## Background
We make feed drives for machine tools and handling gear, and sell through dealers who stock, fit and repair them. They need a brushless AC servo motor with holding brake and tachometer feedback. We expect to build 3,000 a year. We have turning, milling, grinding, gear-cutting, welding, winding and balancing shops; regional suppliers cast, forge, mould, extrude, stamp, cut sheet, plate, paint and build electronics.

## Goals
- 10.5 N m continuously up to 2,000 rpm (2.2 kW), bolted to a steel wall of 400 x 400 x 20 mm; the same torque at standstill when standing free. Air 0 to 40 °C.
- 35 N m peak for 0.4 s in every 10 s.
- Hold at least 12 N m without current.
- 15,000 h bearing life at 2,000 rpm with 1,500 N radially at the middle of the shaft end.
- Dealers change the shaft seal and front bearing with the rotor left in, and reach the feedback without disturbing winding, brake or bearings.
- Unit cost below €480.

## Constraints
- Mounting: 130 j6 pilot, 3.5 mm high; four 14 mm holes on a 215 mm circle; four M10 threads on a 165 mm circle for gearboxes.
- Plain shaft end 32 k6 x 58 mm with M12 centre thread. A 10 mm rear shaft end, reachable from outside, for a later encoder.
- At most 360 mm behind the mounting face, 165 mm from axis to highest point, and 30 kg.
- IP65, against coolant, and gear oil at the shaft.
- The drive gives a 300 V bus, 24 V for the brake and 15 V for feedback. It reads 3 V per 1,000 rpm with sign, and the rotor's sixth of an electrical turn.
- Stocked cables fit a nine-pin MIL-C-5015 size 22 socket and a twelve-pin M23 socket. The power cable leaves sideways or, to order, toward the drive end.

## Design

Distances "at" are from the mounting face, positive to the rear.

**1. What the shaft load and the heat ask for**

The bearings' middles lie at 21 and 220 mm, and the load acts 29 mm in front of the face. The front bearing therefore takes 1,500 × 249/199 = 1,880 N, and the rear one 380 N the other way. The second hard case is heat: at 2,000 rpm I estimate 285 W of losses, with no fan.

**2. Ferrite in the widest bore that the mounting screws allow**

The M12 screws sit 107.5 mm from the axis. The housing's corners are recessed round them, which leaves about 96 mm of radius. Less 12 mm of wall, that gives a 168 mm stator with a 106 mm bore and an 80 mm stack. At 10.5 N m the shear on the rotor is 10.5/(2π × 0.0525² × 0.08) = 7.6 kPa, which ferrite can give.

- Rare-earth magnets would shorten the stack. The body is only 319 mm long against 360 allowed, so the cost aim decides for ferrite.
- A 90 mm bore would need 80 × (106/90)² = 111 mm of stack. It uses most of the spare length and saves no width, since the hole circle sets the flange.

The stator has 160 sheets of M400-50A, 0.5 mm thick, with 36 slots. Liners and wedges are polyester film, again for cost. They limit the winding to 130 °C, where its protectors open.

**3. A housing that is cooler and clamp in one**

The housing is extruded 6063, 191 mm square and 184 mm long. Its grooves add 2 × (7 + 12.5 + 10) × 8 = 472 mm of cooling outline, less about 80 mm for their rounded edges. A die casting would need draft: at 1° over 184 mm, 3.2 mm a side to bore away, and a large die to pay for at 3,000 a year.

The stack is shrunk in with 0.25 mm. At 150 °C the bore grows 168 × 23 × 10⁻⁶ × 130 = 0.50 mm, so the stack drops in. At 110 °C, where the wall's thermal switch opens, about 0.09 mm of grip remains. A dog-point screw clocks the stack as it slides in.

**4. Magnets that stay put**

Eighteen arcs, 12 mm thick, lie in three rings on an S355 core. Each is glued against a spring pin, and the rings are stepped by 3.3° for skew. Each arc pulls outward with 0.068 kg × 0.046 m × 209² = 137 N. The 0.4 mm glass bandage carries this at about 12 MPa and leaves a running gap of 0.6 mm. Aluminium end rings close the pack, and balancing putty goes inside their rims.

**5. Fix the rear bearing, float the front**

Brake and feedback sit at the rear, so the rear 6206 is fixed by a shaft nut and a screwed cap. The front 6207 floats against a wave washer. With a catalogue rating of 25.7 kN and 1,920 N including rotor weight, it lasts (25.7/1.92)³ × 10⁶ turns, or about 20,000 h at 2,000 rpm.

The C45 shaft is weakest in bending at the 34.4 mm groove behind the front bearing: 377 N × 192.5 mm gives 18 MPa. At 35 N m, torsion in the 31.4 mm groove at the shaft end is 6 MPa.

**6. A brake gap that heat does not open**

The bought permanent-magnet brake holds 14 N m and works with a gap of 0.3 to 0.6 mm. Behind the front bearing, some 180 mm from the fixed one, the housing would outgrow the shaft by 180 × 11 × 10⁻⁶ × 60 = 0.12 mm, over a third of that range. So the brake is screwed to the steel bearing cap, beside the fixed bearing. A chosen shim sets 0.3 mm; bearing play can open it to about 0.5 mm.

**7. Speed signal without brushes**

A DC tachometer would give the voltage directly, but its brushes wear inside a sealed motor. A small six-pole alternator and three Hall latches, 40° or 120 electrical degrees apart, do both jobs. The latches give the sector, and their code switches the flat part of the alternator's voltage to the output. The carrier turns ±10° for timing.

**8. Coolant out, cables in**

O-rings of 2.5 mm cord in 2 mm grooves seal the main spigots. Those in 1.2 mm rebates let elbow, cover and sockets close metal on metal, which also earths the power socket. The shaft seal's lip faces outward, toward oil and coolant.

The elbow has four screws on a 30 mm square, so it can be turned by quarters. A polyester guard keeps the leads off rotor and brake, and a silicone grommet lines their way through the housing.

**Making**

- Housing: extruded, sawn, bored, drilled, milled, painted.
- Flange: A356, gravity die cast for its thick sections, then turned and milled.
- Rear shield, collar, sleeve, end cover, elbow: A380 die castings with draft, machined at their joints; all but the collar are painted.
- Shaft: turned, key seats milled, seal track hardened, journals ground.
- Rotor core and tachometer hub: turned and broached. End rings and tachometer carrier: turned from tube.
- Bearing cap: laser cut, turned, drilled, zinc plated.
- Both laminations: progressive dies, then welded stacks; the tachometer's is powder coated.
- Liners, wedges, lead guard: cut on steel-rule dies and formed hot.
- Centre cap: moulded TPE. Grommet: moulded silicone. Rating plate: laser cut and anodised. Board: FR4.
- Bought: magnets, brake, bearings, seals, sockets, plugs, thermal switches, keys, nuts, pins and screws.

**Assembly and service**

1. Weld, line, wind, lace and impregnate the stator; shrink it into the housing from the rear.
2. Shrink the core onto the shaft; fit magnets, end rings, bandage and brake hub; balance.
3. Press on the front bearing. Add brake with cap, shim, rear bearing and nut, gauge the brake, and screw on the shield.
4. Guide the rotor in with a fixture. Slide the flange over the front bearing and press in the seal.
5. Fit collar, tachometer, board and feedback socket; time the unit.
6. Plug in the brake through the lead slot; fit grommet, earth tag and elbow. Solder the power socket outside, on its loops of lead, then screw it down.
7. Close sleeve, cover and cap, test, and fix the rating plate.

For service, the flange comes off and leaves the bearing on the shaft, where a 42 mm neck lets a puller behind it. The rotor must be held central meanwhile. Four cover screws free cover and sleeve and bare the feedback.

**Check against the brief**

- 10.5 N m at 2,000 rpm on the wall: to be tested; I estimate the housing at 48 K over the air. In free air this rating does not hold.
- 10.5 N m at standstill, free: to be tested. The estimate is 40 + 83 = 123 °C in the winding, only 7 K below the protectors. Two phases then carry all the current: their hot spot must be worked out, and may call for class F film and protectors.
- 35 N m peak: to be tested. I estimate 290 kA/m against magnets whose knee is near 300 kA/m at 0 °C, so the drive must limit current to 40 A. A field calculation must confirm this 3% margin, or the magnets need more coercivity.
- Holding torque: not shown when hot. The brake's rating is 14 N m against 12, but its magnet weakens with heat; the maker must state the torque at 100 °C, or a larger brake is needed. Its gap of 0.3 to 0.5 mm stays within the 0.6 mm allowed.
- Bearing life: met for fatigue, about 20,000 h against 15,000; grease life when hot is to be worked out from the maker's chart and tested.
- Service access: met for seal and feedback. For the front bearing it stays open: a rotor support that leaves the shaft end free isn't designed yet.
- Mounting and both shaft ends: met, with pilot 130 j6 × 3.5, circles 215 and 165, ends 32 k6 × 58 and 10 mm. The M12 heads fit, but 24 mm flat washers do not; 20 mm ones (ISO 7092) do, and must be prescribed to spare the aluminium. The rear end stops 5.5 mm under the cover's outer face.
- Length, height, mass: met, at 319 mm, 149 mm and about 27 kg (limits 360, 165 and 30).
- IP65: to be tested.
- Drive supply and signals: to be tested. I estimate that the cold winding needs 256 V of the 300 V at 2,000 rpm.
- Sockets: met (nine pins, size 22; twelve, M23). Turning the elbow: the screws allow it; lead slack is to be tested. The front two foot screws need a ball-end key.
- Cost: not costed; ferrite, polyester film and the extruded housing serve it, but quotes must be summed against €480 before release.

design.py (build123d, millimetres) builds the pieces and their assembly, and ends with product, the parts list, where each made piece names the folder of its shop programs. Its other words: bodies: what moves as one, the first standing still; joins: how the copies of a body hold; joints: a tree, each at 0 in the pose drawn; after: joints that move first; holds_by: the pair that keeps a setting, or hand, or load; stops: copies that meet at the end of a range; cables: drawn only; order: each copy with the way it comes from, and how far; show: about six seconds of the product at work; stands: false if it is held, hung or bolted down; mounted: what a wall, door or bench holds; carries: the load of its use; yearly: how many are made in a year; spec: the ratings, loads, sizes and flows of such a product; drives: what moves each axis; tools: tool points with their payload; tolerances: datums, sizes and fits that matter, by piece. Part 1 of 3:

FILE: design.py
"""Brushless AC servo motor, frame 112, with holding brake and tachometer feedback.

Round pieces are built about z, which runs from the drive end to the rear; their y is up.
A name that ends in _AT is a distance from the mounting face, but for a groove it is taken from z = 0 of its own piece.
"""
import functools
import math

from build123d import *


# General
PITCH = {2.5: 0.45, 3: 0.5, 4: 0.7, 5: 0.8, 6: 1, 8: 1.25, 10: 1.5, 12: 1.75}  # ISO coarse threads
TAP_DRILL = {2.5: 2.05, 3: 2.5, 4: 3.3, 5: 4.2, 6: 5, 8: 6.8, 10: 8.5, 12: 10.2}
CLEAR = {2.5: 2.9, 3: 3.4, 4: 4.5, 5: 5.5, 8: 9}  # clearance holes
DRILL_POINT, JIG_DRILL_POINT = 140, 118
LEAD = 0.5  # lead-in chamfer of bores and spigots
PLAY = 0.08  # a spigot is this much under its bore, H7/f7
STOCK = 0.5  # on the machined faces of die castings
DRAFT_OUT, DRAFT_IN, CAST_FILLET = 2, 3, 0.8  # the roots of pads and inner ribs are drawn without their fillet
THIN_CORD, REBATE_H = 1.5, 1.2  # O-rings in rebates, so that the faces round them close metal on metal
PIN_D, PIN_L, PIN_IN = 3, 10, 7  # roll pins that clock the shields, the collar and the tachometer stack
PIN_XY = (0, -89)
LOCK_WASHERS = {4: (4.1, 7, 1.2), 5: (5.1, 8.8, 1.6), 8: (8.1, 12.7, 2), 12: (12.2, 18, 2.5)}  # DIN 7980: bore, outside, thickness
LOCK_T = {thread: sizes[2] for thread, sizes in LOCK_WASHERS.items()}

# Flange
FLANGE_W, FLANGE_T, FLANGE_CORNER = 192, 17, 19
AXIS_HEIGHT = FLANGE_W / 2
MOUNT_PCD, MOUNT_D = 215, 14  # the hole circle of IEC 60072 FF215, for M12
FACE_PCD, FACE_THREAD, FACE_DRILL = 165, 12, 14.5  # IEC 60072 tapped face, four M10; the drill stops short of the spigot's root
PILOT_D, PILOT_H = 130, 3.5  # IEC 60072 pilot 130 j6
FLANGE_HUB_D, FLANGE_HUB_AT, FLANGE_FLOOR_AT = 90, 32, 14
FLANGE_WEB_D, FLANGE_SPIGOT_WALL = 45, 6
FLANGE_STOCK = 1.5
COUNTERBORE_D, COUNTERBORE_H = 14, 11

# Housing
HOUSING_W, HOUSING_END_AT = 191, 201
HOUSING_L = HOUSING_END_AT - FLANGE_T
PANEL = HOUSING_W / 2
GROOVES = [(35.5, 40.5, 7), (46, 52, 12.5), (55.5, 61, 10)]  # from, to and depth, beside the middle of a side
RECESS, RECESS_R, FIN_R = 64.5, 12, 1.4
STATOR_D, FRONT_BORE, EXTRUDED_BORE = 168, 166, 163
SPIGOT_L = 7
MAIN_X, MAIN_Y, MAIN_THREAD = 58.5, 77.3, 20
MAIN_XY = [(i * MAIN_X, j * MAIN_Y) for j in (1, -1) for i in (1, -1)]
BIG_CORD, BIG_GROOVE_W, BIG_GROOVE_H = 2.5, 3.4, 2  # O-rings of the flange and the shield
POCKET_D, POCKET_H, POCKET_REBATE_D = 32, 5, 36  # under the elbow, whose pilot it takes
LEAD_SLOT_L, LEAD_SLOT_W, LEAD_SLOT_R, LEAD_SLOT_X = 13, 21, 4.5, 6.5
GROMMET_WALL, GROMMET_L, GROMMET_RIM, GROMMET_RIM_T = 1, 7, 0.8, 1.2  # lines the slot
EARTH_X, EARTH_Y = -8, -3  # earth screw, from the middle of the pocket

# Rating plate
PLATE_L, PLATE_W, PLATE_T, PLATE_R = 75, 40, 0.5, 1.5
PLATE_AT, PLATE_Y, RIVET_PITCH = 64, 5, 69
RIVET_D, RIVET_L, RIVET_HOLE = 2, 5, 2.3

# Bearings and shaft seal: bore, outside, width
FRONT_BEARING, REAR_BEARING, SEAL = (35, 72, 17), (30, 62, 16), (35, 52, 7)  # 6207, 6206, DIN 3760
FRONT_BEARING_AT, REAR_BEARING_AT = 12.5, 212
SEAL_FLOOR = 8  # the lip faces outward, against coolant and gear oil
WAVE_OD, WAVE_ID, WAVE_T, WAVE_HIGH = 71.5, 61, 0.7, 3
WAVE_PRESS = 0.3  # the washer is 5 high when free, and is drawn only this far into the bearing
SEAL_TRACK_D = SEAL[0] - 0.05  # the front bearing passes over it without touching
CAP_BORE, CAP_T, CAP_RECESS, CAP_PCD, CAP_ANGLE = 56, 8, 2, 83, 45  # the bearing cap is centred on the outer ring, and carries the brake
CAP_AT = REAR_BEARING_AT + CAP_RECESS - CAP_T

# Rear shield, from the housing's rear face
SHIELD_D, SHIELD_T, SHIELD_HUB_D, SHIELD_HUB_H = 189, 5.5, 136, 27
SHIELD_WALL = 4.5
RIBS, RIB_T, RIB_END_R, RIB_ROOT_R, RIB_CREST_R = 24, 3, 91, 1.2, 0.8
EAR_D, EAR_H = 17.5, 9.5
REGISTER_D, REGISTER_H = 120, 5  # spigots at both ends of the collar
SHIELD_TOP = SHIELD_HUB_H + REGISTER_H
SHIELD_BORE, CAP_HEAD_SEAT = 54, 21
SEAT_FRONT = CAP_AT + CAP_T - HOUSING_END_AT + 0.3  # the bearing stands proud, so that the cap clamps it
SEAT_BACK = REAR_BEARING_AT - HOUSING_END_AT + REAR_BEARING[2]
MID_CORD, MID_GROOVE_W, MID_GROOVE_H = 2, 2.7, 1.6

# Collar
COLLAR_AT, COLLAR_L, COLLAR_PARTING = HOUSING_END_AT + SHIELD_HUB_H, 39, 19
COLLAR_D, COLLAR_FRONT_D, COLLAR_REAR_D = 129.5, 128.5, 127.5
SKIRT_GAP, WEB_TOP, WEB_BORE = 0.2, 10, 70
COLLAR_PCD, COLLAR_PIN_XY = 104, (-18, -49)  # four M5
PAD_W, PAD_R, PAD_ANGLE, PAD_MIDDLE = 30, 64.6, 22.5, 20.5
SOCKET_ANGLE = 90 - PAD_ANGLE
ROOM_R = 58.2  # inside, at the web; the wall keeps the holes of the socket screws blind
BOSS_D, BOSS_TOP, BOSS_THREAD = 8, 32.5, 13.5  # for the cover screws

# Sleeve, end cover and centre cap
SLEEVE_AT, SLEEVE_L = COLLAR_AT + COLLAR_L, 37
SLEEVE_LIP_D, SLEEVE_LIP_L, SLEEVE_D, SLEEVE_END_D = 127, 4, 124.5, 122
SLEEVE_WALL, SLEEVE_BORE, SLEEVE_SPIGOT_L = 3.5, 90, 6
THIN_GROOVE_W, THIN_GROOVE_H, SLEEVE_GROOVE_AT = 2.1, 1.15, -4  # the O-ring on the spigot also keeps the sleeve on while the cover is off
SLEEVE_BOSS_D, SLEEVE_BOSS_L = 10, 12  # lead the pull of the cover screws into the wall
BONDED_SEAL = (4.1, 7, 1)  # under the heads of the cover screws
SEALED_HOLE = 4.3  # ISO 273 fine at the seat, so that the seal's lip is carried all round; its draft opens inward
COVER_AT = SLEEVE_AT + SLEEVE_L
COVER_D, COVER_T, COVER_PCD = 114, 4, 103
DOME_D, DOME_TOP_D, DOME_H, DOME_FACE = 90, 84, 13, 12.5
RING_D, RING_W, RING_H = 76, 2, 14
PLUG_D, PLUG_H = 31, 2.2
PLUG_HOLE, COVER_WALL, COVER_SPIGOT_L, COVER_LAND_D = 25, 3, 3, 110

# Power elbow, from the middle of its foot: x along the motor, z up, the socket toward -y
ELBOW_AT, ELBOW_W, FOOT_T, FOOT_PITCH = 176, 41, 8, 30
ELBOW_BACK, ELBOW_FRONT, ELBOW_AXIS = 18.5, -25, 33
ELBOW_H, ELBOW_R, ELBOW_FLANGE_T = 52, 3, 7
FLUTE_X, FLUTE_Y, FLUTE_R = 11, 10.5, 4  # the back corners are fluted round the rear foot screws
KEY_SLOT_W, KEY_SLOT_X, KEY_SLOT_FLOOR, KEY_SLOT_KNEE, KEY_SLOT_TOP = 8.8, 11.7, 4, 16.6, 31  # way in for a ball-end key at the front foot screws
ELBOW_BORE, ELBOW_WALL, ELBOW_PILOT_H = 27, 3.2, 2
FOOT_XY = [(i * FOOT_PITCH / 2, j * FOOT_PITCH / 2) for j in (1, -1) for i in (1, -1)]

# Sockets: flange width, thickness, hole pitch, screw, shell, its height, rear barrel, its depth, contact
POWER = dict(w=41.3, t=3.2, pitch=31.75, screw=3, d=34.9, h=22.3, barrel=31.75, deep=9, pin=2.4, turn=1.4, turns=11)  # MIL-C-5015, MS3102 size 22
SIGNAL = dict(w=26, t=2.4, pitch=19.8, screw=2.5, d=23, h=20.4, barrel=18, deep=4, pin=1, turn=1, turns=8)  # M23 x 1
CUP, CUP_SLEEVE_D, CUP_SLEEVE_L = 4, 3.8, 6  # solder cups behind a barrel, and the sleeves on those of the power socket
POWER_HOLE, POWER_REBATE_D, SIGNAL_HOLE, SIGNAL_REBATE_D = 34, 38, 18.5, 22.5
PHASE_WIRE, THIN_WIRE, HARNESS, TACHO_WIRE = 2.6, 1.3, 3.4, 1  # outside diameters of the leads

# At 10.5 N m the winding takes 11.3 A and loses 195 W; standing in free air, the housing runs 61 K and the winding 83 K over the air.
# At 2000 rpm it needs 230 V warm and 256 V cold, and all losses come to 285 W. That rating holds on a machine wall of 400 x 400 x 20 in steel,
# where the housing runs 48 K over the air. The peak, 35 N m at 40 A, sets 290 kA/m against the magnets, whose knee lies at 300 kA/m at 0 C.
# Stator
STACK_AT, SHEETS, SHEET_T = 60, 160, 0.5
STACK_L = SHEETS * SHEET_T
STATOR_SHRINK = 0.25  # it goes in with the housing at 150 C; 0.09 is left when the housing's switch opens at 110 C
STATOR = dict(d=STATOR_D + STATOR_SHRINK, bore=106, slots=36, tooth=3, mouth=2.5, shoulder=54.5, centre=72)
WELD_GROOVES, WELD_GROOVE_R, WELD_ANGLE = 4, 2, 40  # each behind a tooth
GUIDE = dict(thread=6, l=12, dog=4, dog_l=3, key=3)  # ISO 4028; its dog clocks the stack as that slides in
GUIDE_AT, NOTCH_W, NOTCH_H = 130, GUIDE["dog"] + 0.2, 2.5
LINER_T, LINER_OVER, LINER_PLAY = 0.25, 3, 0.03
LINER_FROM = STATOR["shoulder"] + LINER_PLAY
WEDGE, WEDGE_T, WEDGE_LAP = {**STATOR, "centre": 57.75}, 0.35, 3.8  # a half-round cap, which the liner laps on both sides
HEAD_IN, HEAD_OUT, HEAD_GAP, HEAD_L, HEAD_R = 58.5, 79, 5, 26, 6
LACES, LACE_T = 18, 0.5
SWITCH_D, SWITCH_H, SWITCH_SUNK, SWITCH_ANGLES = 9, 4.5, 2, (70, 50, 30)  # one thermal switch in each phase
WALL_SWITCH_ANGLE, WALL_SWITCH_AT = -10, 180  # and one on the wall of the housing
REAR_HEAD_AT = STACK_AT + STACK_L + HEAD_GAP + HEAD_L / 2
FRONT_HEAD_AT = STACK_AT - HEAD_GAP - HEAD_L / 2
GUARD_AT, GUARD_L, GUARD_T = STACK_AT + STACK_L + HEAD_GAP + HEAD_R, 49, 0.8  # a tube that walls the leads off from the rotor and the brake
GUARD_D, GUARD_ARC, GUARD_NOTCH_W, GUARD_NOTCH_L = 2 * (HEAD_IN - LACE_T - LINER_PLAY), 359, 13, 22

# Rotor
POLES, MAGNET_RINGS, MAGNET_PITCH, MAGNET_L, MAGNET_T, MAGNET_ARC = 6, 3, 28, 27.8, 12, 52
SKEW = 360 / STATOR["slots"] / MAGNET_RINGS  # the rings of magnets are stepped by one slot in all
MAGNET_PIN_D, MAGNET_PIN_L, MAGNET_PIN_IN = 5, 10, 6  # each magnet is laid against a pin, which is drilled from the keyway
CORE_D, CORE_BORE, CORE_STUB_D, END_RING_T = 80, 45, 58, 5
END_RING_PCD, END_RING_THREAD = 69, 8  # three M4 at each end
CORE_L = MAGNET_RINGS * MAGNET_PITCH + 2 * END_RING_T
CORE_AT = STACK_AT + (STACK_L - CORE_L) / 2
ROTOR_D, BANDAGE_T = CORE_D + 2 * MAGNET_T, 0.4
# Each rotor is balanced in two planes to G2.5 of ISO 21940, 50 g mm a plane, with putty inside the rims of the end rings.
RIM_BORE, RIM_H = 99, 4
FRONT_PUTTY, REAR_PUTTY = dict(arc=45, angle=0), dict(arc=7, angle=180)  # what the keys and their ways call for

# Holding brake: it faces forward from the bearing cap, beside the fixed bearing
BRAKE_FLANGE_D, BRAKE_FLANGE_T, BRAKE_PCD, BRAKE_SPIGOT_L = 112, 5, 100, 3
BRAKE_D, BRAKE_BORE, BRAKE_L = 90, 51, 30
ARMATURE_T, BRAKE_GAP, ARMATURE_PINS_PCD = 5.5, 0.3, 74
BRAKE_HUB_L, BRAKE_HUB_D, BRAKE_SEAT = 46, 48, 32
BRAKE_SOCKET_AT, BRAKE_SOCKET_H, BRAKE_PLUG_IN = ELBOW_AT + LEAD_SLOT_X, 13, 7  # under the lead slot
# The shim is picked for the gap, which is gauged on the bare rotor. The wave washer holds it at its least; the bearing's play opens it to 0.5.
SHIM_D, SHIM_T = 42, 1
BRAKE_HUB_END = REAR_BEARING_AT - SHIM_T
LOCK_NUT = dict(thread=30, pitch=1.5, d=45, h=9, slot_w=5, slot_h=2)  # clamps bearing, shim and hub against the shaft's shoulder

# Tachometer and feedback board
TACHO = dict(d=61.96, bore=38, slots=18, tooth=3.2, mouth=1.6, shoulder=20.2, centre=25)
TACHO_AT, TACHO_SHEETS = 248, 24
TACHO_L = TACHO_SHEETS * SHEET_T
# The winding starts beside the notch, and a pin in the notch clocks the stack so that each Hall latch lies over a tooth.
TACHO_NOTCH_W, TACHO_NOTCH_H, TACHO_ANGLE = PIN_D + 0.1, 2, 90
TACHO_WELDS, TACHO_WELD_R, TACHO_WELD_ANGLE, TACHO_COAT = 3, 1, 60, 0.13  # slots and end faces of the welded stack are insulated with epoxy powder
TACHO_HEAD_IN, TACHO_HEAD_OUT, TACHO_HEAD_GAP, TACHO_HEAD_L = 20.6, 28.6, 1, 5.5
CARRIER_AT, CARRIER_L, CARRIER_D, CARRIER_BORE = COLLAR_AT + WEB_TOP, 30, 77, 62
CARRIER_FLANGE_D, CARRIER_FLANGE_T, CARRIER_SPIGOT, CARRIER_STEP_D = 92.5, 3, 2.5, 59
TIMING_PCD, TIMING_ANGLE, TIMING_ARC = 84.6, 20, 20
HUB_AT, HUB_L, HUB_BORE, HUB_D = 240, 37, 14, 28
HUB_FLANGE_T = 3
TACHO_RING, HALL_RING = (28, 37, 14), (30, 44, 4)  # bore, outside, length
STANDOFF_PCD, STANDOFF_ANGLE, STANDOFF_L = 69.5, 30, 10
BOARD_AT = CARRIER_AT + CARRIER_L + STANDOFF_L
BOARD_D, BOARD_BORE, BOARD_T = 78, 25, 1.6
HALL_R, HALL_ANGLES = 18.5, (230, 270, 310)  # 120 electrical degrees apart
HEADER_R, HEADER_PITCH, HEADER_H, PLUG_TOP = 27, 2, 6, 8  # JST PH
HARNESS_WAYS, TACHO_WAYS = 8, 3
TACHO_HEADER_ANGLE = 120
LEAD_HOLE_R, LEAD_HOLE_ANGLE, LEAD_HOLE_D = 28.5, 165, 9.5  # passes the tachometer's plug

# Shaft
END_D, END_L, END_THREAD = 32, 58, 28  # DIN 748 shaft end 32 k6, DIN 332 centre thread M12
SECOND_D, SECOND_END_AT = 10, 311  # second shaft end, for an encoder
NUT_D, NUT_PITCH, NUT_H = 12, 1, 6
RELIEF_W, RELIEF_H = 2, 0.3
JOURNAL_FIT = 0.01  # k5
SEAL_LEAD = 3  # the chamfer that the seal's lip passes is 1 in 3
BRAKE_SEAT_LEAD = 0.3  # its step is only 1 high
SHAFT_STEPS = {  # diameter, and where it ends
    "end": (END_D + JOURNAL_FIT, 0),
    "seal": (SEAL_TRACK_D, FRONT_BEARING_AT - RELIEF_W / 2),
    "front bearing": (FRONT_BEARING[0] + JOURNAL_FIT, FRONT_BEARING_AT + FRONT_BEARING[2]),
    "neck": (42, CORE_AT - 10),  # a puller gets behind the inner ring
    "collar": (50, CORE_AT),
    "core": (CORE_BORE + 0.06, CORE_AT + CORE_L),
    "waist": (40, BRAKE_HUB_END - BRAKE_HUB_L),
    "brake": (BRAKE_SEAT - 0.02, BRAKE_HUB_END - 1),
    "rear bearing": (REAR_BEARING[0] + JOURNAL_FIT, REAR_BEARING_AT + REAR_BEARING[2]),
    "lock nut": (LOCK_NUT["thread"], HUB_AT),
    "tacho": (HUB_BORE - 0.02, HUB_AT + HUB_L - RELIEF_W - 1),
    "tacho nut": (NUT_D, HUB_AT + HUB_L + LOCK_T[12] + NUT_H + 1.5),
    "second end": (SECOND_D, SECOND_END_AT),
}
SHAFT_GROOVES = [  # floor diameter, start, width
    (END_D - 2 * RELIEF_H, -RELIEF_W, RELIEF_W),
    (FRONT_BEARING[0] - 2 * RELIEF_H, FRONT_BEARING_AT - RELIEF_W, RELIEF_W),
    (FRONT_BEARING[0] - 2 * RELIEF_H, SHAFT_STEPS["front bearing"][1] - RELIEF_W, RELIEF_W),
    (BRAKE_SEAT - 2 * RELIEF_H, SHAFT_STEPS["waist"][1], RELIEF_W),
    (LOCK_NUT["thread"] - 2.3, SHAFT_STEPS["rear bearing"][1] - 1, 3),
    (NUT_D - 1.6, SHAFT_STEPS["tacho"][1], RELIEF_W),
]
# DIN 6885 A: width, height, length, middle, radius of the seat's floor and of the hub's keyway, and the side that it lies on.
# Each key nearly fills its way. The core's only clocks it, as its shrink fit carries the torque.
CORE_KEY = dict(b=10, h=8, l=90, at=CORE_AT + CORE_L / 2, floor=17.5, top=25.8, angle=0)
BRAKE_KEY = dict(b=10, h=8, l=40, at=187.5, floor=11, top=19.3, angle=180)
TACHO_KEY = dict(b=5, h=5, l=28, at=257, floor=4, top=9.3, angle=0)

ON_BASE = (Align.CENTER, Align.CENTER, Align.MIN)
UNDER_TOP = (Align.CENTER, Align.CENTER, Align.MAX)


def tan(degrees):
    return math.tan(math.radians(degrees))


def polar(radius, degrees):
    return radius * math.cos(math.radians(degrees)), radius * math.sin(math.radians(degrees))


def bolt_circle(pcd, count, start=0):
    return [polar(pcd / 2, start + 360 * k / count) for k in range(count)]


def square(pitch):
    return [(i * pitch / 2, j * pitch / 2) for j in (1, -1) for i in (1, -1)]


def turn(corners, degrees):
    """Corners (x, y) or (x, y, radius), turned about the origin."""
    c, s = polar(1, degrees)
    return [(x * c - y * s, x * s + y * c, *r) for x, y, *r in corners]


def both_sides(corners):
    """A half outline on +x and its mirror image."""
    return corners + [(-x, *rest) for x, *rest in corners[::-1] if x]


def outline(corners, plane=Plane.XY):
    """A face through corners (u, v), rounded where a corner has a radius as its third number."""
    with BuildSketch(plane) as face:
        with BuildLine():
            FilletPolyline(*[c[:2] for c in corners], radius=[c[2] if len(c) > 2 else 0 for c in corners], close=True)
        make_face()
    return face.sketch


def section(corners):
    """The same in (radius, z), to be revolved."""
    return outline(corners, Plane.XZ)


def outside(contour, far=200):
    """What a tool takes off beyond a turned contour."""
    return section(contour + [(far, contour[-1][1]), (far, contour[0][1])])


def inside(contour):
    """What a tool takes out within a bored contour."""
    return section(contour + [(0, contour[-1][1]), (0, contour[0][1])])


def drill_depth(thread, depth):
    return depth + 2 * PITCH[thread]


def drilled(d, depth, point=DRILL_POINT):
    """A blind hole down from z = 0, with the drill's point."""
    with BuildPart() as hole:
        revolve(section([(0, 0), (d / 2, 0), (d / 2, -depth), (0, -depth - d / 2 / tan(point / 2))]), Axis.Z)
    return hole.part


def tapped(thread, depth, drill=None):
    """A blind tapped hole down from z = 0."""
    with BuildPart() as hole:
        add(drilled(TAP_DRILL[thread], drill or drill_depth(thread, depth)))
        Cylinder(thread / 2, depth, align=UNDER_TOP)
    return hole.part


def facing_front(z):
    """Places a hole in a face that looks toward the drive end."""
    return Location((0, 0, z), (0, 180, 0))


def on_face(z, points, front=False):
    return [Pos(x, y) * (facing_front(z) if front else Pos(0, 0, z)) for x, y in points]


def radial(radius, degrees, z):
    """A place on a round wall: its z points outward, its x along the motor."""
    return Location(Plane((*polar(radius, degrees), z), x_dir=(0, 0, 1), z_dir=(*polar(1, degrees), 0)))


# ---------------------------------------------------------------- housing and flange


def housing_outline():
    half = []
    for near, far, depth in GROOVES:
        root = (far - near) / 2 - 0.1
        half += [(PANEL, near, FIN_R if half else 0.6), (PANEL - depth, near, root), (PANEL - depth, far, root), (PANEL, far, FIN_R)]
    half.append((PANEL, RECESS, FIN_R))
    side = [(x, -y, r) for x, y, r in half[::-1]] + half + [(RECESS, RECESS, RECESS_R)]
    return [corner for k in range(4) for corner in turn(side, 90 * k)]


STATOR_SHOULDER = STACK_AT - FLANGE_T
HOUSING_BORE = [(STATOR_D / 2 + 1, HOUSING_L), (STATOR_D / 2, HOUSING_L - 2), (STATOR_D / 2, STATOR_SHOULDER), (FRONT_BORE / 2, STATOR_SHOULDER),
                (FRONT_BORE / 2, 2), (FRONT_BORE / 2 + 1, 0)]
RIVET_XY = [(-RIVET_PITCH / 2, 0), (RIVET_PITCH / 2, 0)]
FOOT_THREAD, RIVET_DEPTH = 7.5, 6
HOUSING_WALL = PANEL - STATOR_D / 2


def make_housing():
    elbow, plate = radial(PANEL, 90, ELBOW_AT - FLANGE_T), radial(PANEL, 90, PLATE_AT - FLANGE_T) * Pos(0, PLATE_Y)
    with BuildPart() as housing:
        extrude(outline(housing_outline()), HOUSING_L, dir=(0, 0, 1))
        revolve(inside(HOUSING_BORE), Axis.Z, mode=Mode.SUBTRACT)
        with Locations(*on_face(0, MAIN_XY, front=True), *on_face(HOUSING_L, MAIN_XY)):
            add(tapped(8, MAIN_THREAD), mode=Mode.SUBTRACT)
        with Locations(*on_face(0, [PIN_XY], front=True), *on_face(HOUSING_L, [PIN_XY])):
            add(drilled(PIN_D, PIN_IN), mode=Mode.SUBTRACT)
        with Locations(elbow):
            CounterBoreHole(POCKET_D / 2, POCKET_REBATE_D / 2, REBATE_H, POCKET_H)
        with BuildSketch(Plane(elbow)):
            with Locations((LEAD_SLOT_X, 0)):
                add(lead_slot(0))
            with Locations((EARTH_X, EARTH_Y)):
                Circle(4 / 2)  # M4
        extrude(amount=-20, mode=Mode.SUBTRACT)
        with Locations(*[elbow * Pos(x, y) for x, y in FOOT_XY]):
            add(tapped(3, FOOT_THREAD), mode=Mode.SUBTRACT)
        with Locations(*[plate * Pos(x, y) for x, y in RIVET_XY]):
            add(drilled(RIVET_D, RIVET_DEPTH), mode=Mode.SUBTRACT)
        with Locations(radial(PANEL, -90, GUIDE_AT - FLANGE_T)):
            Hole(GUIDE["thread"] / 2, HOUSING_WALL + 1)
    return housing.part


def lead_slot(more):
    """The slot's outline, widened all round."""
    with BuildSketch() as slot:
        RectangleRounded(LEAD_SLOT_L + 2 * more, LEAD_SLOT_W + 2 * more, LEAD_SLOT_R + more)
    return slot.sketch


def make_lead_grommet():
    with BuildPart() as grommet:
        extrude(lead_slot(GROMMET_RIM), GROMMET_RIM_T)
        extrude(lead_slot(-0.03), -GROMMET_L)
        extrude(lead_slot(-GROMMET_WALL), GROMMET_L, both=True, mode=Mode.SUBTRACT)
    return grommet.part


def flange_outline(stock=0):
    far, near = FLANGE_W / 2 + stock, FLANGE_W / 2 - FLANGE_CORNER + stock * tan(22.5)
    return [corner for k in range(4) for corner in turn([(far, -near, 1.5 + stock), (far, near, 1.5 + stock)], 90 * k)]


FLANGE_SPIGOT_R, FLANGE_SPIGOT_END = (FRONT_BORE - PLAY) / 2, FLANGE_T + SPIGOT_L
WAVE_AT = FRONT_BEARING_AT - WAVE_HIGH
FLANGE_PILOT = [(PILOT_D / 2 - LEAD, -PILOT_H), (PILOT_D / 2, LEAD - PILOT_H), (PILOT_D / 2, 0)]
FLANGE_SPIGOT = [(FLANGE_SPIGOT_R - LEAD, FLANGE_SPIGOT_END), (FLANGE_SPIGOT_R, FLANGE_SPIGOT_END - LEAD), (FLANGE_SPIGOT_R, FLANGE_T)]
FLANGE_SEAL_SEAT = [(SEAL[1] / 2 + LEAD, -PILOT_H), (SEAL[1] / 2, 1 - PILOT_H), (SEAL[1] / 2, SEAL_FLOOR), (FLANGE_WEB_D / 2, SEAL_FLOOR)]
FLANGE_BEARING_SEAT = [(FRONT_BEARING[1] / 2 + LEAD, FLANGE_HUB_AT), (FRONT_BEARING[1] / 2, FLANGE_HUB_AT - LEAD), (FRONT_BEARING[1] / 2, WAVE_AT),
                       (FLANGE_WEB_D / 2, WAVE_AT), (FLANGE_WEB_D / 2, SEAL_FLOOR)]
FLANGE_GROOVE_AT = FLANGE_T + (SPIGOT_L - BIG_GROOVE_W) / 2


@functools.cache
def flange_casting():
    """Gravity die casting, parted at its front face; only the well round the hub stays as cast."""
    s, hub, ring = FLANGE_STOCK, FLANGE_HUB_D / 2, FRONT_BORE / 2 - FLANGE_SPIGOT_WALL
    with BuildPart() as casting:
        extrude(outline(flange_outline(s + 0.7), Plane.XY.offset(-s)), FLANGE_T + 2 * s, dir=(0, 0, 1), taper=DRAFT_OUT)
        revolve(section([(0, -PILOT_H - s), (PILOT_D / 2 + s, -PILOT_H - s), (PILOT_D / 2 + s + 0.2, -s, 2), (FLANGE_W / 2 - 2, -s),
                         (FLANGE_W / 2 - 2, FLANGE_T + s), (FRONT_BORE / 2 + s + 0.4, FLANGE_T + s, 2), (FRONT_BORE / 2 + s, FLANGE_SPIGOT_END + s), (hub + 3, FLANGE_SPIGOT_END + s),
                         (hub + 3, FLANGE_HUB_AT + s), (0, FLANGE_HUB_AT + s)]), Axis.Z)
        revolve(section([(hub, FLANGE_HUB_AT + s), (hub + 1, FLANGE_FLOOR_AT, 3), (ring - 1, FLANGE_FLOOR_AT, 3), (ring + 0.5, FLANGE_HUB_AT + s)]), Axis.Z, mode=Mode.SUBTRACT)
        revolve(inside([(SEAL[1] / 2 - s, -PILOT_H - s), (SEAL[1] / 2 - s - 0.6, SEAL_FLOOR - s, 2), (FLANGE_WEB_D / 2 - s, SEAL_FLOOR - s), (FLANGE_WEB_D / 2 - s - 0.4, WAVE_AT + s),
                        (FRONT_BEARING[1] / 2 - s - 1.2, WAVE_AT + s, 3), (FRONT_BEARING[1] / 2 - s, FLANGE_HUB_AT + s)]), Axis.Z, mode=Mode.SUBTRACT)
    return casting.part


def make_flange():
    with BuildPart() as milled:
        extrude(outline(flange_outline()), FLANGE_T, dir=(0, 0, 1))
        chamfer(milled.edges().filter_by(Plane.XY), LEAD)
        with Locations((0, 0, -PILOT_H)):
            Cylinder(HOUSING_W / 2 - SPIGOT_L, PILOT_H + FLANGE_HUB_AT, align=ON_BASE)
    with BuildPart() as flange:
        add(flange_casting())
        add(milled.part, mode=Mode.INTERSECT)
        revolve(outside(FLANGE_PILOT), Axis.Z, mode=Mode.SUBTRACT)
        revolve(outside([(FLANGE_HUB_D / 2 + 10, FLANGE_HUB_AT), (FLANGE_HUB_D / 2 + 10, FLANGE_SPIGOT_END)] + FLANGE_SPIGOT), Axis.Z, mode=Mode.SUBTRACT)
        revolve(outside([(FLANGE_SPIGOT_R - BIG_GROOVE_H, FLANGE_GROOVE_AT), (FLANGE_SPIGOT_R - BIG_GROOVE_H, FLANGE_GROOVE_AT + BIG_GROOVE_W)]), Axis.Z, mode=Mode.SUBTRACT)
        revolve(inside(FLANGE_SEAL_SEAT[:-1]), Axis.Z, mode=Mode.SUBTRACT)
        revolve(inside(FLANGE_BEARING_SEAT), Axis.Z, mode=Mode.SUBTRACT)
        with Locations(*on_face(FLANGE_T, bolt_circle(MOUNT_PCD, 4, 45))):
            CounterSinkHole(MOUNT_D / 2, MOUNT_D / 2 + LEAD, counter_sink_angle=90)
        with Locations(*on_face(0, MAIN_XY, front=True)):
            CounterBoreHole(CLEAR[8] / 2, COUNTERBORE_D / 2, COUNTERBORE_H)
        with Locations(*on_face(0, bolt_circle(FACE_PCD, 4, 45), front=True)):
            add(tapped(10, FACE_THREAD, FACE_DRILL), mode=Mode.SUBTRACT)
        with Locations(*on_face(FLANGE_T, [PIN_XY])):
            add(drilled(PIN_D, PIN_L - PIN_IN + 0.5), mode=Mode.SUBTRACT)
    return flange.part


def make_rating_plate():
    with BuildPart() as plate:
        with BuildSketch():
            RectangleRounded(PLATE_L, PLATE_W, PLATE_R)
            with Locations(*RIVET_XY):
                Circle(RIVET_HOLE / 2, mode=Mode.SUBTRACT)
        extrude(amount=PLATE_T)
    return plate.part


# ---------------------------------------------------------------- rear shield

SHIELD_SPIGOT_R, REGISTER_R = (STATOR_D - PLAY) / 2, (REGISTER_D - PLAY) / 2
SHIELD_SPIGOT = [(SHIELD_SPIGOT_R - LEAD, -SPIGOT_L), (SHIELD_SPIGOT_R, LEAD - SPIGOT_L), (SHIELD_SPIGOT_R, 0)]
SHIELD_REGISTER = [(REGISTER_R - LEAD, SHIELD_TOP), (REGISTER_R, SHIELD_TOP - LEAD), (REGISTER_R, SHIELD_HUB_H)]
SHIELD_SEAT = [(REAR_BEARING[1] / 2 + LEAD, SEAT_FRONT), (REAR_BEARING[1] / 2, SEAT_FRONT + LEAD), (REAR_BEARING[1] / 2, SEAT_BACK),
               (SHIELD_BORE / 2, SEAT_BACK), (SHIELD_BORE / 2, SHIELD_TOP)]
SHIELD_GROOVE_AT, REGISTER_GROOVE_AT = -(SPIGOT_L + BIG_GROOVE_W) / 2, SHIELD_HUB_H + 1
CAP_XY, COLLAR_XY = bolt_circle(CAP_PCD, 3, CAP_ANGLE), bolt_circle(COLLAR_PCD, 4)
CAP_BOSS_D, COLLAR_BOSS_D, COLLAR_BOSS_L = 15, 10, 12
CAP_FACE_R = (CAP_PCD + CAP_BOSS_D) / 2 + 2


@functools.cache
def shield_casting():
    """Die casting, parted at the face that lies on the housing: a bell with ribs outside and the bearing boss inside."""
    s, wall, rim, hub, boss = STOCK, SHIELD_WALL, SHIELD_D / 2, SHIELD_HUB_D / 2, REAR_BEARING[1] / 2
    roof, spigot, front = SHIELD_TOP - wall, STATOR_D / 2, SEAT_FRONT - s
    with BuildPart() as pocket:  # the room between two ribs
        with BuildSketch(Plane.XY.offset(SHIELD_T)) as floor:
            Circle(RIB_END_R)
            Circle(hub + 0.8, mode=Mode.SUBTRACT)
            Polygon((0, 0), polar(2 * rim, 0), polar(2 * rim, 360 / RIBS), align=None, mode=Mode.INTERSECT)
            for angle in (0, 360 / RIBS):
                Rectangle(4 * rim, RIB_T + 1, rotation=angle, mode=Mode.SUBTRACT)
            fillet(floor.vertices(), 2 * RIB_ROOT_R)
        extrude(amount=SHIELD_HUB_H, taper=-1.5)
        fillet(pocket.edges().group_by(Axis.Z)[0], RIB_ROOT_R)
    with BuildPart() as casting:
        revolve(section([
            (rim, -s), (rim - 0.3, SHIELD_T + 0.5, 1.5), (hub - 1.8, SHIELD_HUB_H + s), (REGISTER_D / 2 + s + 0.2, SHIELD_HUB_H + s, 0.6),
            (REGISTER_D / 2 + s, SHIELD_TOP + s), (SHIELD_BORE / 2 - s, SHIELD_TOP + s), (SHIELD_BORE / 2 - s - 0.4, SEAT_BACK - s),
            (boss - 1.1, SEAT_BACK - s, 1), (boss - 0.3, front), (boss + wall, front), (boss + wall + 0.8, roof, 1.5),
            (REGISTER_D / 2 - 5.6, roof, 1.5), (REGISTER_D / 2 - 5.2, SHIELD_HUB_H - wall, 1.5), (hub - wall, SHIELD_HUB_H - wall, 1.5), (hub - wall + 1.1, 1, 2),
            (spigot - 5.4, 1, 1.5), (spigot - 4.8, -SPIGOT_L - s), (spigot + s, -SPIGOT_L - s), (spigot + s + 0.3, -s, 0.6)]), Axis.Z)
        with Locations(*on_face(front, CAP_XY)):
            Cone(CAP_BOSS_D / 2, CAP_BOSS_D / 2 + 0.8, roof + 1 - front, align=ON_BASE)
        with Locations(*on_face(SHIELD_TOP - COLLAR_BOSS_L, COLLAR_XY)):
            Cone(COLLAR_BOSS_D / 2, COLLAR_BOSS_D / 2 + 0.5, COLLAR_BOSS_L - 2, align=ON_BASE)
        with BuildSketch(Plane.XY.offset(roof + 1)):  # inner ribs
            with PolarLocations((boss + REGISTER_D / 2) / 2, 6, CAP_ANGLE):
                Rectangle(REGISTER_D / 2 - boss - 5, 4)
        extrude(amount=-7, taper=DRAFT_IN)
        with Locations(*on_face(CAP_HEAD_SEAT, CAP_XY)):  # wells for the heads of the cap screws
            Cone(4.7, 5.5, SHIELD_TOP + s - CAP_HEAD_SEAT, align=ON_BASE, mode=Mode.SUBTRACT)
        with Locations(*on_face(front, CAP_XY)):
            Cone(2.1, 2.5, CAP_HEAD_SEAT - front, align=ON_BASE, mode=Mode.SUBTRACT)
        with Locations(*on_face(SHIELD_TOP + s, COLLAR_XY)):
            Cone(1.4, 1.9, 9, align=UNDER_TOP, mode=Mode.SUBTRACT)
        with PolarLocations(0, RIBS):
            add(pocket.part, mode=Mode.SUBTRACT)
        crest = max(casting.faces().filter_by(GeomType.CONE), key=lambda face: len(face.edges()))
        fillet([edge for rim_of_pocket in crest.wires() for edge in rim_of_pocket.edges() if edge.geom_type != GeomType.LINE and edge.length < 2 * hub], RIB_CREST_R)
        with Locations(*on_face(-s, MAIN_XY)):
            Cone(EAR_D / 2, EAR_D / 2 - 0.4, EAR_H + s, align=ON_BASE)
            Cone(CLEAR[8] / 2, CLEAR[8] / 2 + 0.5, EAR_H + s, align=ON_BASE, mode=Mode.SUBTRACT)
    return casting.part


def make_rear_shield():
    with BuildPart() as turned_off:
        revolve(outside([(0, -SPIGOT_L - 1), (0, -SPIGOT_L)] + SHIELD_SPIGOT), Axis.Z)
        revolve(outside([(0, SHIELD_TOP + 1), (0, SHIELD_TOP)] + SHIELD_REGISTER), Axis.Z)
        revolve(outside([(SHIELD_SPIGOT_R - BIG_GROOVE_H, SHIELD_GROOVE_AT), (SHIELD_SPIGOT_R - BIG_GROOVE_H, SHIELD_GROOVE_AT + BIG_GROOVE_W)]), Axis.Z)
        revolve(outside([(REGISTER_R - MID_GROOVE_H, REGISTER_GROOVE_AT), (REGISTER_R - MID_GROOVE_H, REGISTER_GROOVE_AT + MID_GROOVE_W)]), Axis.Z)
        revolve(inside([(CAP_FACE_R, 0), (CAP_FACE_R, SEAT_FRONT)] + SHIELD_SEAT), Axis.Z)
    with BuildPart() as holes:
        for d, points in ((CLEAR[5], CAP_XY), (5, COLLAR_XY), (PIN_D, [COLLAR_PIN_XY])):  # the collar's holes are M5
            with Locations(*points):
                Cylinder(d / 2, SHIELD_TOP, align=ON_BASE)
        with Locations(*on_face(0, [PIN_XY], front=True)):
            add(drilled(PIN_D, PIN_L - PIN_IN + 0.3))
    with BuildPart() as shield:
        add(shield_casting())
        add(turned_off.part, mode=Mode.SUBTRACT)
        add(holes.part, mode=Mode.SUBTRACT)
    return shield.part


BRAKE_XY, CAP_R, CAP_SEAT_R = bolt_circle(BRAKE_PCD, 4, 45), BRAKE_FLANGE_D / 2, (REAR_BEARING[1] + 0.05) / 2
CAP_CONTOUR = [(CAP_R - LEAD, 0), (CAP_R, LEAD), (CAP_R, CAP_T - LEAD), (CAP_R - LEAD, CAP_T)]
CAP_INSIDE = [(CAP_SEAT_R + LEAD, CAP_T), (CAP_SEAT_R, CAP_T - LEAD), (CAP_SEAT_R, CAP_T - CAP_RECESS), (CAP_BORE / 2, CAP_T - CAP_RECESS), (CAP_BORE / 2, LEAD), (CAP_BORE / 2 + LEAD, 0)]


def make_bearing_cap():
    with BuildPart() as cap:
        revolve(section(CAP_CONTOUR + CAP_INSIDE), Axis.Z)
        with Locations(*on_face(CAP_T, CAP_XY + BRAKE_XY)):
            Hole(5 / 2)  # M5
    return cap.part


# ---------------------------------------------------------------- collar, sleeve and cover

COVER_XY, TIMING_XY = bolt_circle(COVER_PCD, 4, 45), bolt_circle(TIMING_PCD, 3, TIMING_ANGLE)
COLLAR_RECESS = [(REGISTER_D / 2 + LEAD, SKIRT_GAP), (REGISTER_D / 2, SKIRT_GAP + 0.8), (REGISTER_D / 2, REGISTER_H),
                 (WEB_BORE / 2, REGISTER_H), (WEB_BORE / 2, WEB_TOP + 1)]
COLLAR_MOUTH = [(REGISTER_D / 2 + LEAD, COLLAR_L), (REGISTER_D / 2, COLLAR_L - 1.2), (REGISTER_D / 2, BOSS_TOP)]
CARRIER_SEAT_R = CARRIER_FLANGE_D / 2 + 0.25
COLLAR_SEAT = [(CARRIER_SEAT_R, WEB_TOP + 1), (CARRIER_SEAT_R, WEB_TOP), (WEB_BORE / 2 + LEAD, WEB_TOP), (WEB_BORE / 2, WEB_TOP - LEAD)]
WEB_CAST_TOP = WEB_TOP + 0.3
SIGNAL_THREAD = 4.3


def collar_pad(height):
    """A flat pad on the +x side, with draft to both ends from the parting."""
    fall, ends = tan(1.2), (PAD_MIDDLE - PAD_W / 2 - 1, COLLAR_PARTING, PAD_MIDDLE + PAD_W / 2 - 1)
    with BuildPart() as pad:
        for z in ends:
            less = abs(z - COLLAR_PARTING) * fall
            with BuildSketch(Plane.XY.offset(z)):
                Polygon((REGISTER_D / 2 + 0.5, less - PAD_W / 2), (height - less, less - PAD_W / 2), (height - less, PAD_W / 2 - less), (REGISTER_D / 2 + 0.5, PAD_W / 2 - less), align=None)
        loft(ruled=True)
    return pad.part


@functools.cache
def collar_casting():
    """Die casting, parted round its middle, with a pad for the socket and a blank one for the other hand."""
    s, bore, deep = STOCK, REGISTER_D / 2, BOSS_TOP + STOCK - WEB_CAST_TOP
    with BuildPart() as room:  # round the bosses of the cover screws, each tied to the wall by a rib
        with BuildSketch(Plane.XY.offset(WEB_CAST_TOP)) as floor:
            Circle(ROOM_R)
            with PolarLocations(COVER_PCD / 2, 4, 45):
                Circle(BOSS_D / 2 + deep * tan(DRAFT_OUT), mode=Mode.SUBTRACT)
                Rectangle(2 * BOSS_D, BOSS_D - 1.5, align=(Align.MIN, Align.CENTER), mode=Mode.SUBTRACT)
            fillet([corner for corner in floor.vertices() if abs(corner.Y) > 1], 1.5 * CAST_FILLET)
        extrude(amount=deep, taper=-DRAFT_OUT)
        fillet(room.edges().group_by(Axis.Z)[0], CAST_FILLET)
    with BuildPart() as casting:
        revolve(section([
            (COLLAR_FRONT_D / 2, SKIRT_GAP - s), (COLLAR_D / 2, COLLAR_PARTING), (COLLAR_REAR_D / 2, COLLAR_L + s), (bore - 0.25, COLLAR_L + s),
            (bore - 0.7, BOSS_TOP + s), (WEB_BORE / 2, BOSS_TOP + s), (WEB_BORE / 2 - s, WEB_CAST_TOP), (WEB_BORE / 2 - s - 0.4, REGISTER_H - s),
            (bore - s - 0.3, REGISTER_H - s, 1), (bore - s + 0.1, SKIRT_GAP - s)]), Axis.Z)
        add(room.part, mode=Mode.SUBTRACT)
        add(collar_pad(PAD_R + 0.7), rotation=(0, 0, SOCKET_ANGLE))
        add(collar_pad(PAD_R + 0.5), rotation=(0, 0, 90 + PAD_ANGLE))
        with Locations(*on_face(BOSS_TOP + s, COVER_XY)):
            Cone(1.25, 1.55, 7.5, align=UNDER_TOP, mode=Mode.SUBTRACT)
    return casting.part


def make_collar():
    pad = radial(PAD_R, SOCKET_ANGLE, PAD_MIDDLE - 1)
    with BuildPart() as collar:
        add(collar_casting())
        revolve(inside([(100, -1), (100, SKIRT_GAP)] + COLLAR_RECESS), Axis.Z, mode=Mode.SUBTRACT)
        revolve(inside([(100, COLLAR_L + 1), (100, COLLAR_L)] + COLLAR_MOUTH), Axis.Z, mode=Mode.SUBTRACT)
        revolve(inside(COLLAR_SEAT), Axis.Z, mode=Mode.SUBTRACT)
        with Locations(pad):
            Box(COLLAR_L, 2 * PAD_W, 5, align=ON_BASE, mode=Mode.SUBTRACT)
        with Locations(radial(PAD_R, SOCKET_ANGLE, PAD_MIDDLE)):
            CounterBoreHole(SIGNAL_HOLE / 2, SIGNAL_REBATE_D / 2, REBATE_H, 9)
            with Locations(*square(SIGNAL["pitch"])):
                add(tapped(2.5, SIGNAL_THREAD), mode=Mode.SUBTRACT)
        with Locations(*on_face(BOSS_TOP, COVER_XY)):
            add(tapped(4, BOSS_THREAD), mode=Mode.SUBTRACT)
        with Locations(*on_face(WEB_TOP, COLLAR_XY)):
            Hole(CLEAR[5] / 2)
        with Locations(*on_face(WEB_TOP, TIMING_XY)):
            Hole(3 / 2)  # M3
        with Locations(*on_face(WEB_TOP, [COLLAR_PIN_XY])):
            Hole(PIN_D / 2)
    return collar.part


SLEEVE_SPIGOT = [(REGISTER_R - LEAD, -SLEEVE_SPIGOT_L), (REGISTER_R, LEAD - SLEEVE_SPIGOT_L), (REGISTER_R, 0)]
SLEEVE_MOUTH = [(SLEEVE_BORE / 2 + LEAD, SLEEVE_L), (SLEEVE_BORE / 2, SLEEVE_L - LEAD), (SLEEVE_BORE / 2, SLEEVE_L - SLEEVE_WALL - 1)]


@functools.cache
def sleeve_casting():
    """Die casting, parted at the face that lies on the collar."""
    s, floor, wall = STOCK, SLEEVE_L - SLEEVE_WALL, REGISTER_D / 2 - 4.3
    with BuildPart() as room:  # round the bosses
        with BuildSketch(Plane.XY.offset(floor)) as roof:
            Circle(wall)
            with PolarLocations(COVER_PCD / 2, 4, 45):
                Circle(SLEEVE_BOSS_D / 2, mode=Mode.SUBTRACT)
                Rectangle(SLEEVE_BOSS_D, SLEEVE_BOSS_D, align=(Align.MIN, Align.CENTER), mode=Mode.SUBTRACT)
            fillet([corner for corner in roof.vertices() if abs(corner.Y) > 1 and math.hypot(corner.X, corner.Y) > wall - 0.1], 1.5 * CAST_FILLET)
        extrude(amount=-SLEEVE_BOSS_L, taper=-DRAFT_OUT)
        fillet(room.edges().group_by(Axis.Z)[-1], CAST_FILLET)
    with BuildPart() as casting:
        revolve(section([
            (SLEEVE_LIP_D / 2, -s), (SLEEVE_LIP_D / 2 - 0.2, SLEEVE_LIP_L, 0.5), (SLEEVE_D / 2, SLEEVE_LIP_L, 0.4), (SLEEVE_END_D / 2, SLEEVE_L + s, 2.5),
            (SLEEVE_BORE / 2 - s, SLEEVE_L + s), (SLEEVE_BORE / 2 - s - 0.3, floor), (SLEEVE_BORE / 2, floor - SLEEVE_BOSS_L), (wall + 0.6, floor - SLEEVE_BOSS_L),
            (REGISTER_D / 2 - 2.8, -SLEEVE_SPIGOT_L - s), (REGISTER_D / 2 + s, -SLEEVE_SPIGOT_L - s), (REGISTER_D / 2 + s + 0.3, -s, 0.6)]), Axis.Z)
        add(room.part, mode=Mode.SUBTRACT)
        with Locations(*on_face(floor - SLEEVE_BOSS_L, COVER_XY)):
            Cone(CLEAR[4] / 2, CLEAR[4] / 2 + 0.35, SLEEVE_BOSS_L + SLEEVE_WALL + s, align=ON_BASE, mode=Mode.SUBTRACT)
    return casting.part


def make_sleeve():
    with BuildPart() as sleeve:
        add(sleeve_casting())
        revolve(outside([(0, -SLEEVE_SPIGOT_L - 1), (0, -SLEEVE_SPIGOT_L)] + SLEEVE_SPIGOT), Axis.Z, mode=Mode.SUBTRACT)
        revolve(outside([(REGISTER_R - THIN_GROOVE_H, SLEEVE_GROOVE_AT), (REGISTER_R - THIN_GROOVE_H, SLEEVE_GROOVE_AT + THIN_GROOVE_W)]), Axis.Z, mode=Mode.SUBTRACT)
        revolve(inside([(100, SLEEVE_L + 1), (100, SLEEVE_L)] + SLEEVE_MOUTH), Axis.Z, mode=Mode.SUBTRACT)
    return sleeve.part


COVER_SPIGOT_R = (SLEEVE_BORE - PLAY) / 2
COVER_SPIGOT = [(COVER_SPIGOT_R - LEAD, -COVER_SPIGOT_L), (COVER_SPIGOT_R, LEAD - COVER_SPIGOT_L), (COVER_SPIGOT_R, 0), (COVER_LAND_D / 2, 0), (COVER_LAND_D / 2, REBATE_H)]
COVER_CEILING = DOME_FACE - COVER_WALL
COVER_HOLE = [(PLUG_HOLE / 2, COVER_CEILING - 1), (PLUG_HOLE / 2, DOME_FACE + 1)]

@functools.cache
def cover_casting():
    """Die casting, parted at the face that lies on the sleeve."""
    s, ring, mouth = STOCK, RING_D / 2, SLEEVE_BORE / 2
    with BuildPart() as casting:
        revolve(section([
            (COVER_D / 2, -s), (COVER_D / 2 - 0.2, COVER_T, 1), (DOME_D / 2, COVER_T, 1.5), (DOME_TOP_D / 2 + 1, DOME_H, 5.5), (ring, DOME_H),
            (ring - 0.3, RING_H, 0.5), (ring - RING_W + 0.3, RING_H, 0.5), (ring - RING_W, DOME_FACE), (PLUG_HOLE / 2 - s, DOME_FACE),
            (PLUG_HOLE / 2 - s - 0.3, COVER_CEILING), (DOME_TOP_D / 2 - 2, COVER_CEILING, 3), (mouth - 3.2, 1), (mouth - 2.8, -COVER_SPIGOT_L - s),
            (mouth + s, -COVER_SPIGOT_L - s), (mouth + s + 0.2, -s, 0.6)]), Axis.Z)
        with Locations(*on_face(-s, COVER_XY)):
            Cone(SEALED_HOLE / 2 + 0.25, SEALED_HOLE / 2, COVER_T + s, align=ON_BASE, mode=Mode.SUBTRACT)
    return casting.part


def make_end_cover():
    with BuildPart() as cover:
        add(cover_casting())
        revolve(outside([(0, -COVER_SPIGOT_L - 1), (0, -COVER_SPIGOT_L)] + COVER_SPIGOT), Axis.Z, mode=Mode.SUBTRACT)
        revolve(inside(COVER_HOLE), Axis.Z, mode=Mode.SUBTRACT)
    return cover.part


PLUG_SKIRT, PLUG_WALL, PLUG_TIGHT, PLUG_BARB = 6, 0.9, 0.25, 0.7  # the soft skirt is squeezed by the hole, and its barb catches behind it


def make_centre_cap():
    r, behind = PLUG_HOLE / 2, -COVER_WALL - 0.2
    with BuildPart() as cap:
        with BuildSketch(Plane.XZ):
            with BuildLine():
                TangentArc((0, PLUG_H), (PLUG_D / 2 - 0.1, 1), tangent=(1, 0))
                Polyline((PLUG_D / 2 - 0.1, 1), (PLUG_D / 2, 0), (r + PLUG_TIGHT, 0), (r + PLUG_TIGHT - 0.05, behind), (r + PLUG_BARB, behind),
                         (r + PLUG_BARB, behind - 0.5), (r - 0.4, -PLUG_SKIRT), (r - PLUG_WALL + 0.2, -PLUG_SKIRT), (r - PLUG_WALL, 0), (0, 0.4), (0, PLUG_H))
            make_face()
        revolve(axis=Axis.Z)
    return cap.part


# ---------------------------------------------------------------- power elbow

SOCKET_FACE = Location(Plane((0, ELBOW_FRONT, ELBOW_AXIS), x_dir=(1, 0, 0), z_dir=(0, -1, 0)))
POWER_THREAD, POWER_BORE_L, ELBOW_PILOT_R = 7.5, POWER["deep"] + 0.5, POCKET_D / 2 - 0.1


def across(y):
    """The plane of the elbow's front view, at y."""
    return Plane.XZ.offset(-y)


@functools.cache
def elbow_cores():
    """The rooms that the two slides form: one from the socket's face, one from under the foot."""
    with BuildPart() as front:
        with BuildSketch(across(ELBOW_FRONT - STOCK)):
            with Locations((0, ELBOW_AXIS)):
                Circle(POWER_HOLE / 2 - 0.3)
        extrude(amount=ELBOW_FRONT - STOCK, taper=DRAFT_OUT)
        fillet(front.edges().group_by(Axis.Y)[-1], CAST_FILLET)
    with BuildPart() as under:
        with BuildSketch(Plane.XY.offset(-ELBOW_PILOT_H - STOCK)):
            Circle(ELBOW_BORE / 2)
        extrude(amount=ELBOW_PILOT_H + STOCK + ELBOW_H - ELBOW_WALL, taper=1.5)
        fillet(under.edges().group_by(Axis.Z)[-1], CAST_FILLET)
    return front.part, under.part


@functools.cache
def elbow_casting():
    """Die casting, parted down its middle."""
    s, half = STOCK, ELBOW_W / 2
    rise, inner_rise = half * tan(1.2), FLUTE_X * tan(1.2)
    with BuildPart() as foot:
        extrude(outline(both_sides([(0, -half - rise), (half, -half, ELBOW_R), (half, half, ELBOW_R), (0, half + rise)]), Plane.XY.offset(-s)), FOOT_T + 2, dir=(0, 0, 1))
        extrude(outline(both_sides([(half, -s), (half, FOOT_T - 0.1), (0, FOOT_T + rise - 0.1)]), across(-ELBOW_W)), 2 * ELBOW_W, dir=(0, 1, 0), mode=Mode.INTERSECT)
        with Locations((0, 0, -s)):
            Cone(POCKET_D / 2 + 0.3, POCKET_D / 2 + s, ELBOW_PILOT_H, align=UNDER_TOP)
    with BuildPart() as flange:
        low, high, back = ELBOW_AXIS - half, ELBOW_AXIS + half, ELBOW_FRONT + ELBOW_FLANGE_T
        extrude(outline(both_sides([(0, low - rise), (half, low, 4), (half, high, 4), (0, high + rise)]), across(ELBOW_FRONT - s)), ELBOW_FLANGE_T + 2, dir=(0, 1, 0))
        extrude(outline(both_sides([(half, ELBOW_FRONT - s), (half, back), (0, back + rise)])), 2 * ELBOW_W, dir=(0, 0, 1), mode=Mode.INTERSECT)
    with BuildPart() as casting:
        extrude(outline(both_sides([(0, -half - rise), (half, -half, ELBOW_R), (half, FLUTE_Y, 1), (FLUTE_X, FLUTE_Y + rise - inner_rise, FLUTE_R),
                                    (FLUTE_X, ELBOW_BACK, 1), (0, ELBOW_BACK + inner_rise)])), ELBOW_H + rise, dir=(0, 0, 1))
        extrude(outline(both_sides([(half, 0), (half, ELBOW_H - rise / 2, ELBOW_R), (0, ELBOW_H + rise / 2)]), across(-ELBOW_W)), 2 * ELBOW_W, dir=(0, 1, 0), mode=Mode.INTERSECT)
        add([foot.part, flange.part])
        for side in (1, -1):
            for x, top, more in ((KEY_SLOT_X, KEY_SLOT_KNEE, 0), (half, KEY_SLOT_TOP, 0.3)):
                with BuildSketch(Plane.YZ.offset(side * x)):
                    with Locations((-FOOT_PITCH / 2 + 0.3, KEY_SLOT_FLOOR - more)):
                        Rectangle(KEY_SLOT_W - 0.6 + 2 * more, top - KEY_SLOT_FLOOR, align=(Align.CENTER, Align.MIN))
            loft(mode=Mode.SUBTRACT)
        add(elbow_cores(), mode=Mode.SUBTRACT)
    return casting.part


def make_elbow():
    with BuildPart() as elbow:
        add(elbow_casting())
        revolve(outside([(0, -ELBOW_PILOT_H - 1), (0, -ELBOW_PILOT_H), (ELBOW_PILOT_R - LEAD, -ELBOW_PILOT_H), (ELBOW_PILOT_R, LEAD - ELBOW_PILOT_H), (ELBOW_PILOT_R, 0)]), Axis.Z, mode=Mode.SUBTRACT)
        with Locations(SOCKET_FACE):
            Box(2 * ELBOW_W, 2 * ELBOW_W, 2, align=ON_BASE, mode=Mode.SUBTRACT)
            CounterBoreHole(POWER_HOLE / 2, POWER_REBATE_D / 2, REBATE_H, POWER_BORE_L)
            with Locations(*square(POWER["pitch"])):
                add(tapped(3, POWER_THREAD), mode=Mode.SUBTRACT)
        with Locations(*FOOT_XY):
            Cylinder(CLEAR[3] / 2, FOOT_T + 1, align=ON_BASE, mode=Mode.SUBTRACT)
    return elbow.part


# ---------------------------------------------------------------- stator


def slot_wall(sheet, x, inset=0):
    """Half the width of a slot at x; the teeth are parallel."""
    half = math.radians(180 / sheet["slots"])
    return x * math.tan(half) - (sheet["tooth"] / 2 + inset) / math.cos(half)


def slot_radius(sheet, inset=0):
    return sheet["centre"] * math.sin(math.radians(180 / sheet["slots"])) - sheet["tooth"] / 2 - inset


def slot_shape(sheet, start, inset=0):
    """A slot along +x, from start to its round end."""
    r, centre, wall = slot_radius(sheet, inset), sheet["centre"], slot_wall(sheet, start, inset)
    dx, y = polar(r, 90 + 180 / sheet["slots"])
    with BuildSketch() as shape:
        with BuildLine():
            Polyline((centre + dx, y), (start, wall), (start, -wall), (centre + dx, -y))
            ThreePointArc((centre + dx, -y), (centre + math.copysign(r, centre - start), 0), (centre + dx, y))
        make_face()
    return shape.sketch


def slots(sheet):
    return PolarLocations(0, sheet["slots"], 180 / sheet["slots"])


def slotted_ring(sheet):
    with BuildSketch() as slot:
        add(slot_shape(sheet, sheet["shoulder"]))
        with Locations((sheet["bore"] / 2, 0)):
            Rectangle(2 * (sheet["shoulder"] - sheet["bore"] / 2) + 1, sheet["mouth"])
    with BuildSketch() as ring:
        Circle(sheet["d"] / 2)
        Circle(sheet["bore"] / 2, mode=Mode.SUBTRACT)
        with slots(sheet):
            add(slot.sketch, mode=Mode.SUBTRACT)
    return ring.sketch


def make_stator_lamination():
    with BuildPart() as lamination:
        with BuildSketch():
            add(slotted_ring(STATOR))
            with Locations((0, -STATOR_D / 2)):
                RectangleRounded(NOTCH_W, 2 * NOTCH_H, 0.4, mode=Mode.SUBTRACT)
            with PolarLocations(STATOR_D / 2, WELD_GROOVES, WELD_ANGLE):
                Circle(WELD_GROOVE_R, mode=Mode.SUBTRACT)
        extrude(amount=SHEET_T)
    return lamination.part


LINER_L, WEDGE_INSET, WEDGE_TOP = STACK_L + 2 * LINER_OVER, LINER_T + 2 * LINER_PLAY, LINER_FROM + WEDGE_LAP


def make_slot_liner():
    with BuildPart() as liner:
        with BuildSketch():
            add(slot_shape(STATOR, LINER_FROM, LINER_PLAY))
            add(slot_shape(STATOR, LINER_FROM - 1, LINER_PLAY + LINER_T), mode=Mode.SUBTRACT)
        extrude(amount=LINER_L)
    return liner.part


def make_slot_wedge():
    with BuildPart() as wedge:
        with BuildSketch():
            add(slot_shape(WEDGE, WEDGE_TOP, WEDGE_INSET))
            add(slot_shape(WEDGE, WEDGE_TOP + 1, WEDGE_INSET + WEDGE_T), mode=Mode.SUBTRACT)
        extrude(amount=LINER_L)
    return wedge.part


def head_section(r0, r1, middle, length, corner, more=0):
    with BuildSketch(Plane.XZ) as head:
        with Locations(((r0 + r1) / 2, middle)):
            RectangleRounded(r1 - r0 + 2 * more, length + 2 * more, corner + more)
    return head.sketch


def winding(sheet, stack, side, r0, r1, gap, length, corner):
    """The coil sides in their slots and the two winding heads; z = 0 at the front of the stack."""
    # The turns, the papers between the phases and their resin are drawn as one solid
    with BuildPart() as coils:
        with BuildSketch(Plane.XY.offset(-gap - corner)):
            with slots(sheet):
                add(side)
        extrude(amount=stack + 2 * (gap + corner))
        for middle in (-gap - length / 2, stack + gap + length / 2):
            revolve(head_section(r0, r1, middle, length, corner), Axis.Z)
    return coils.part
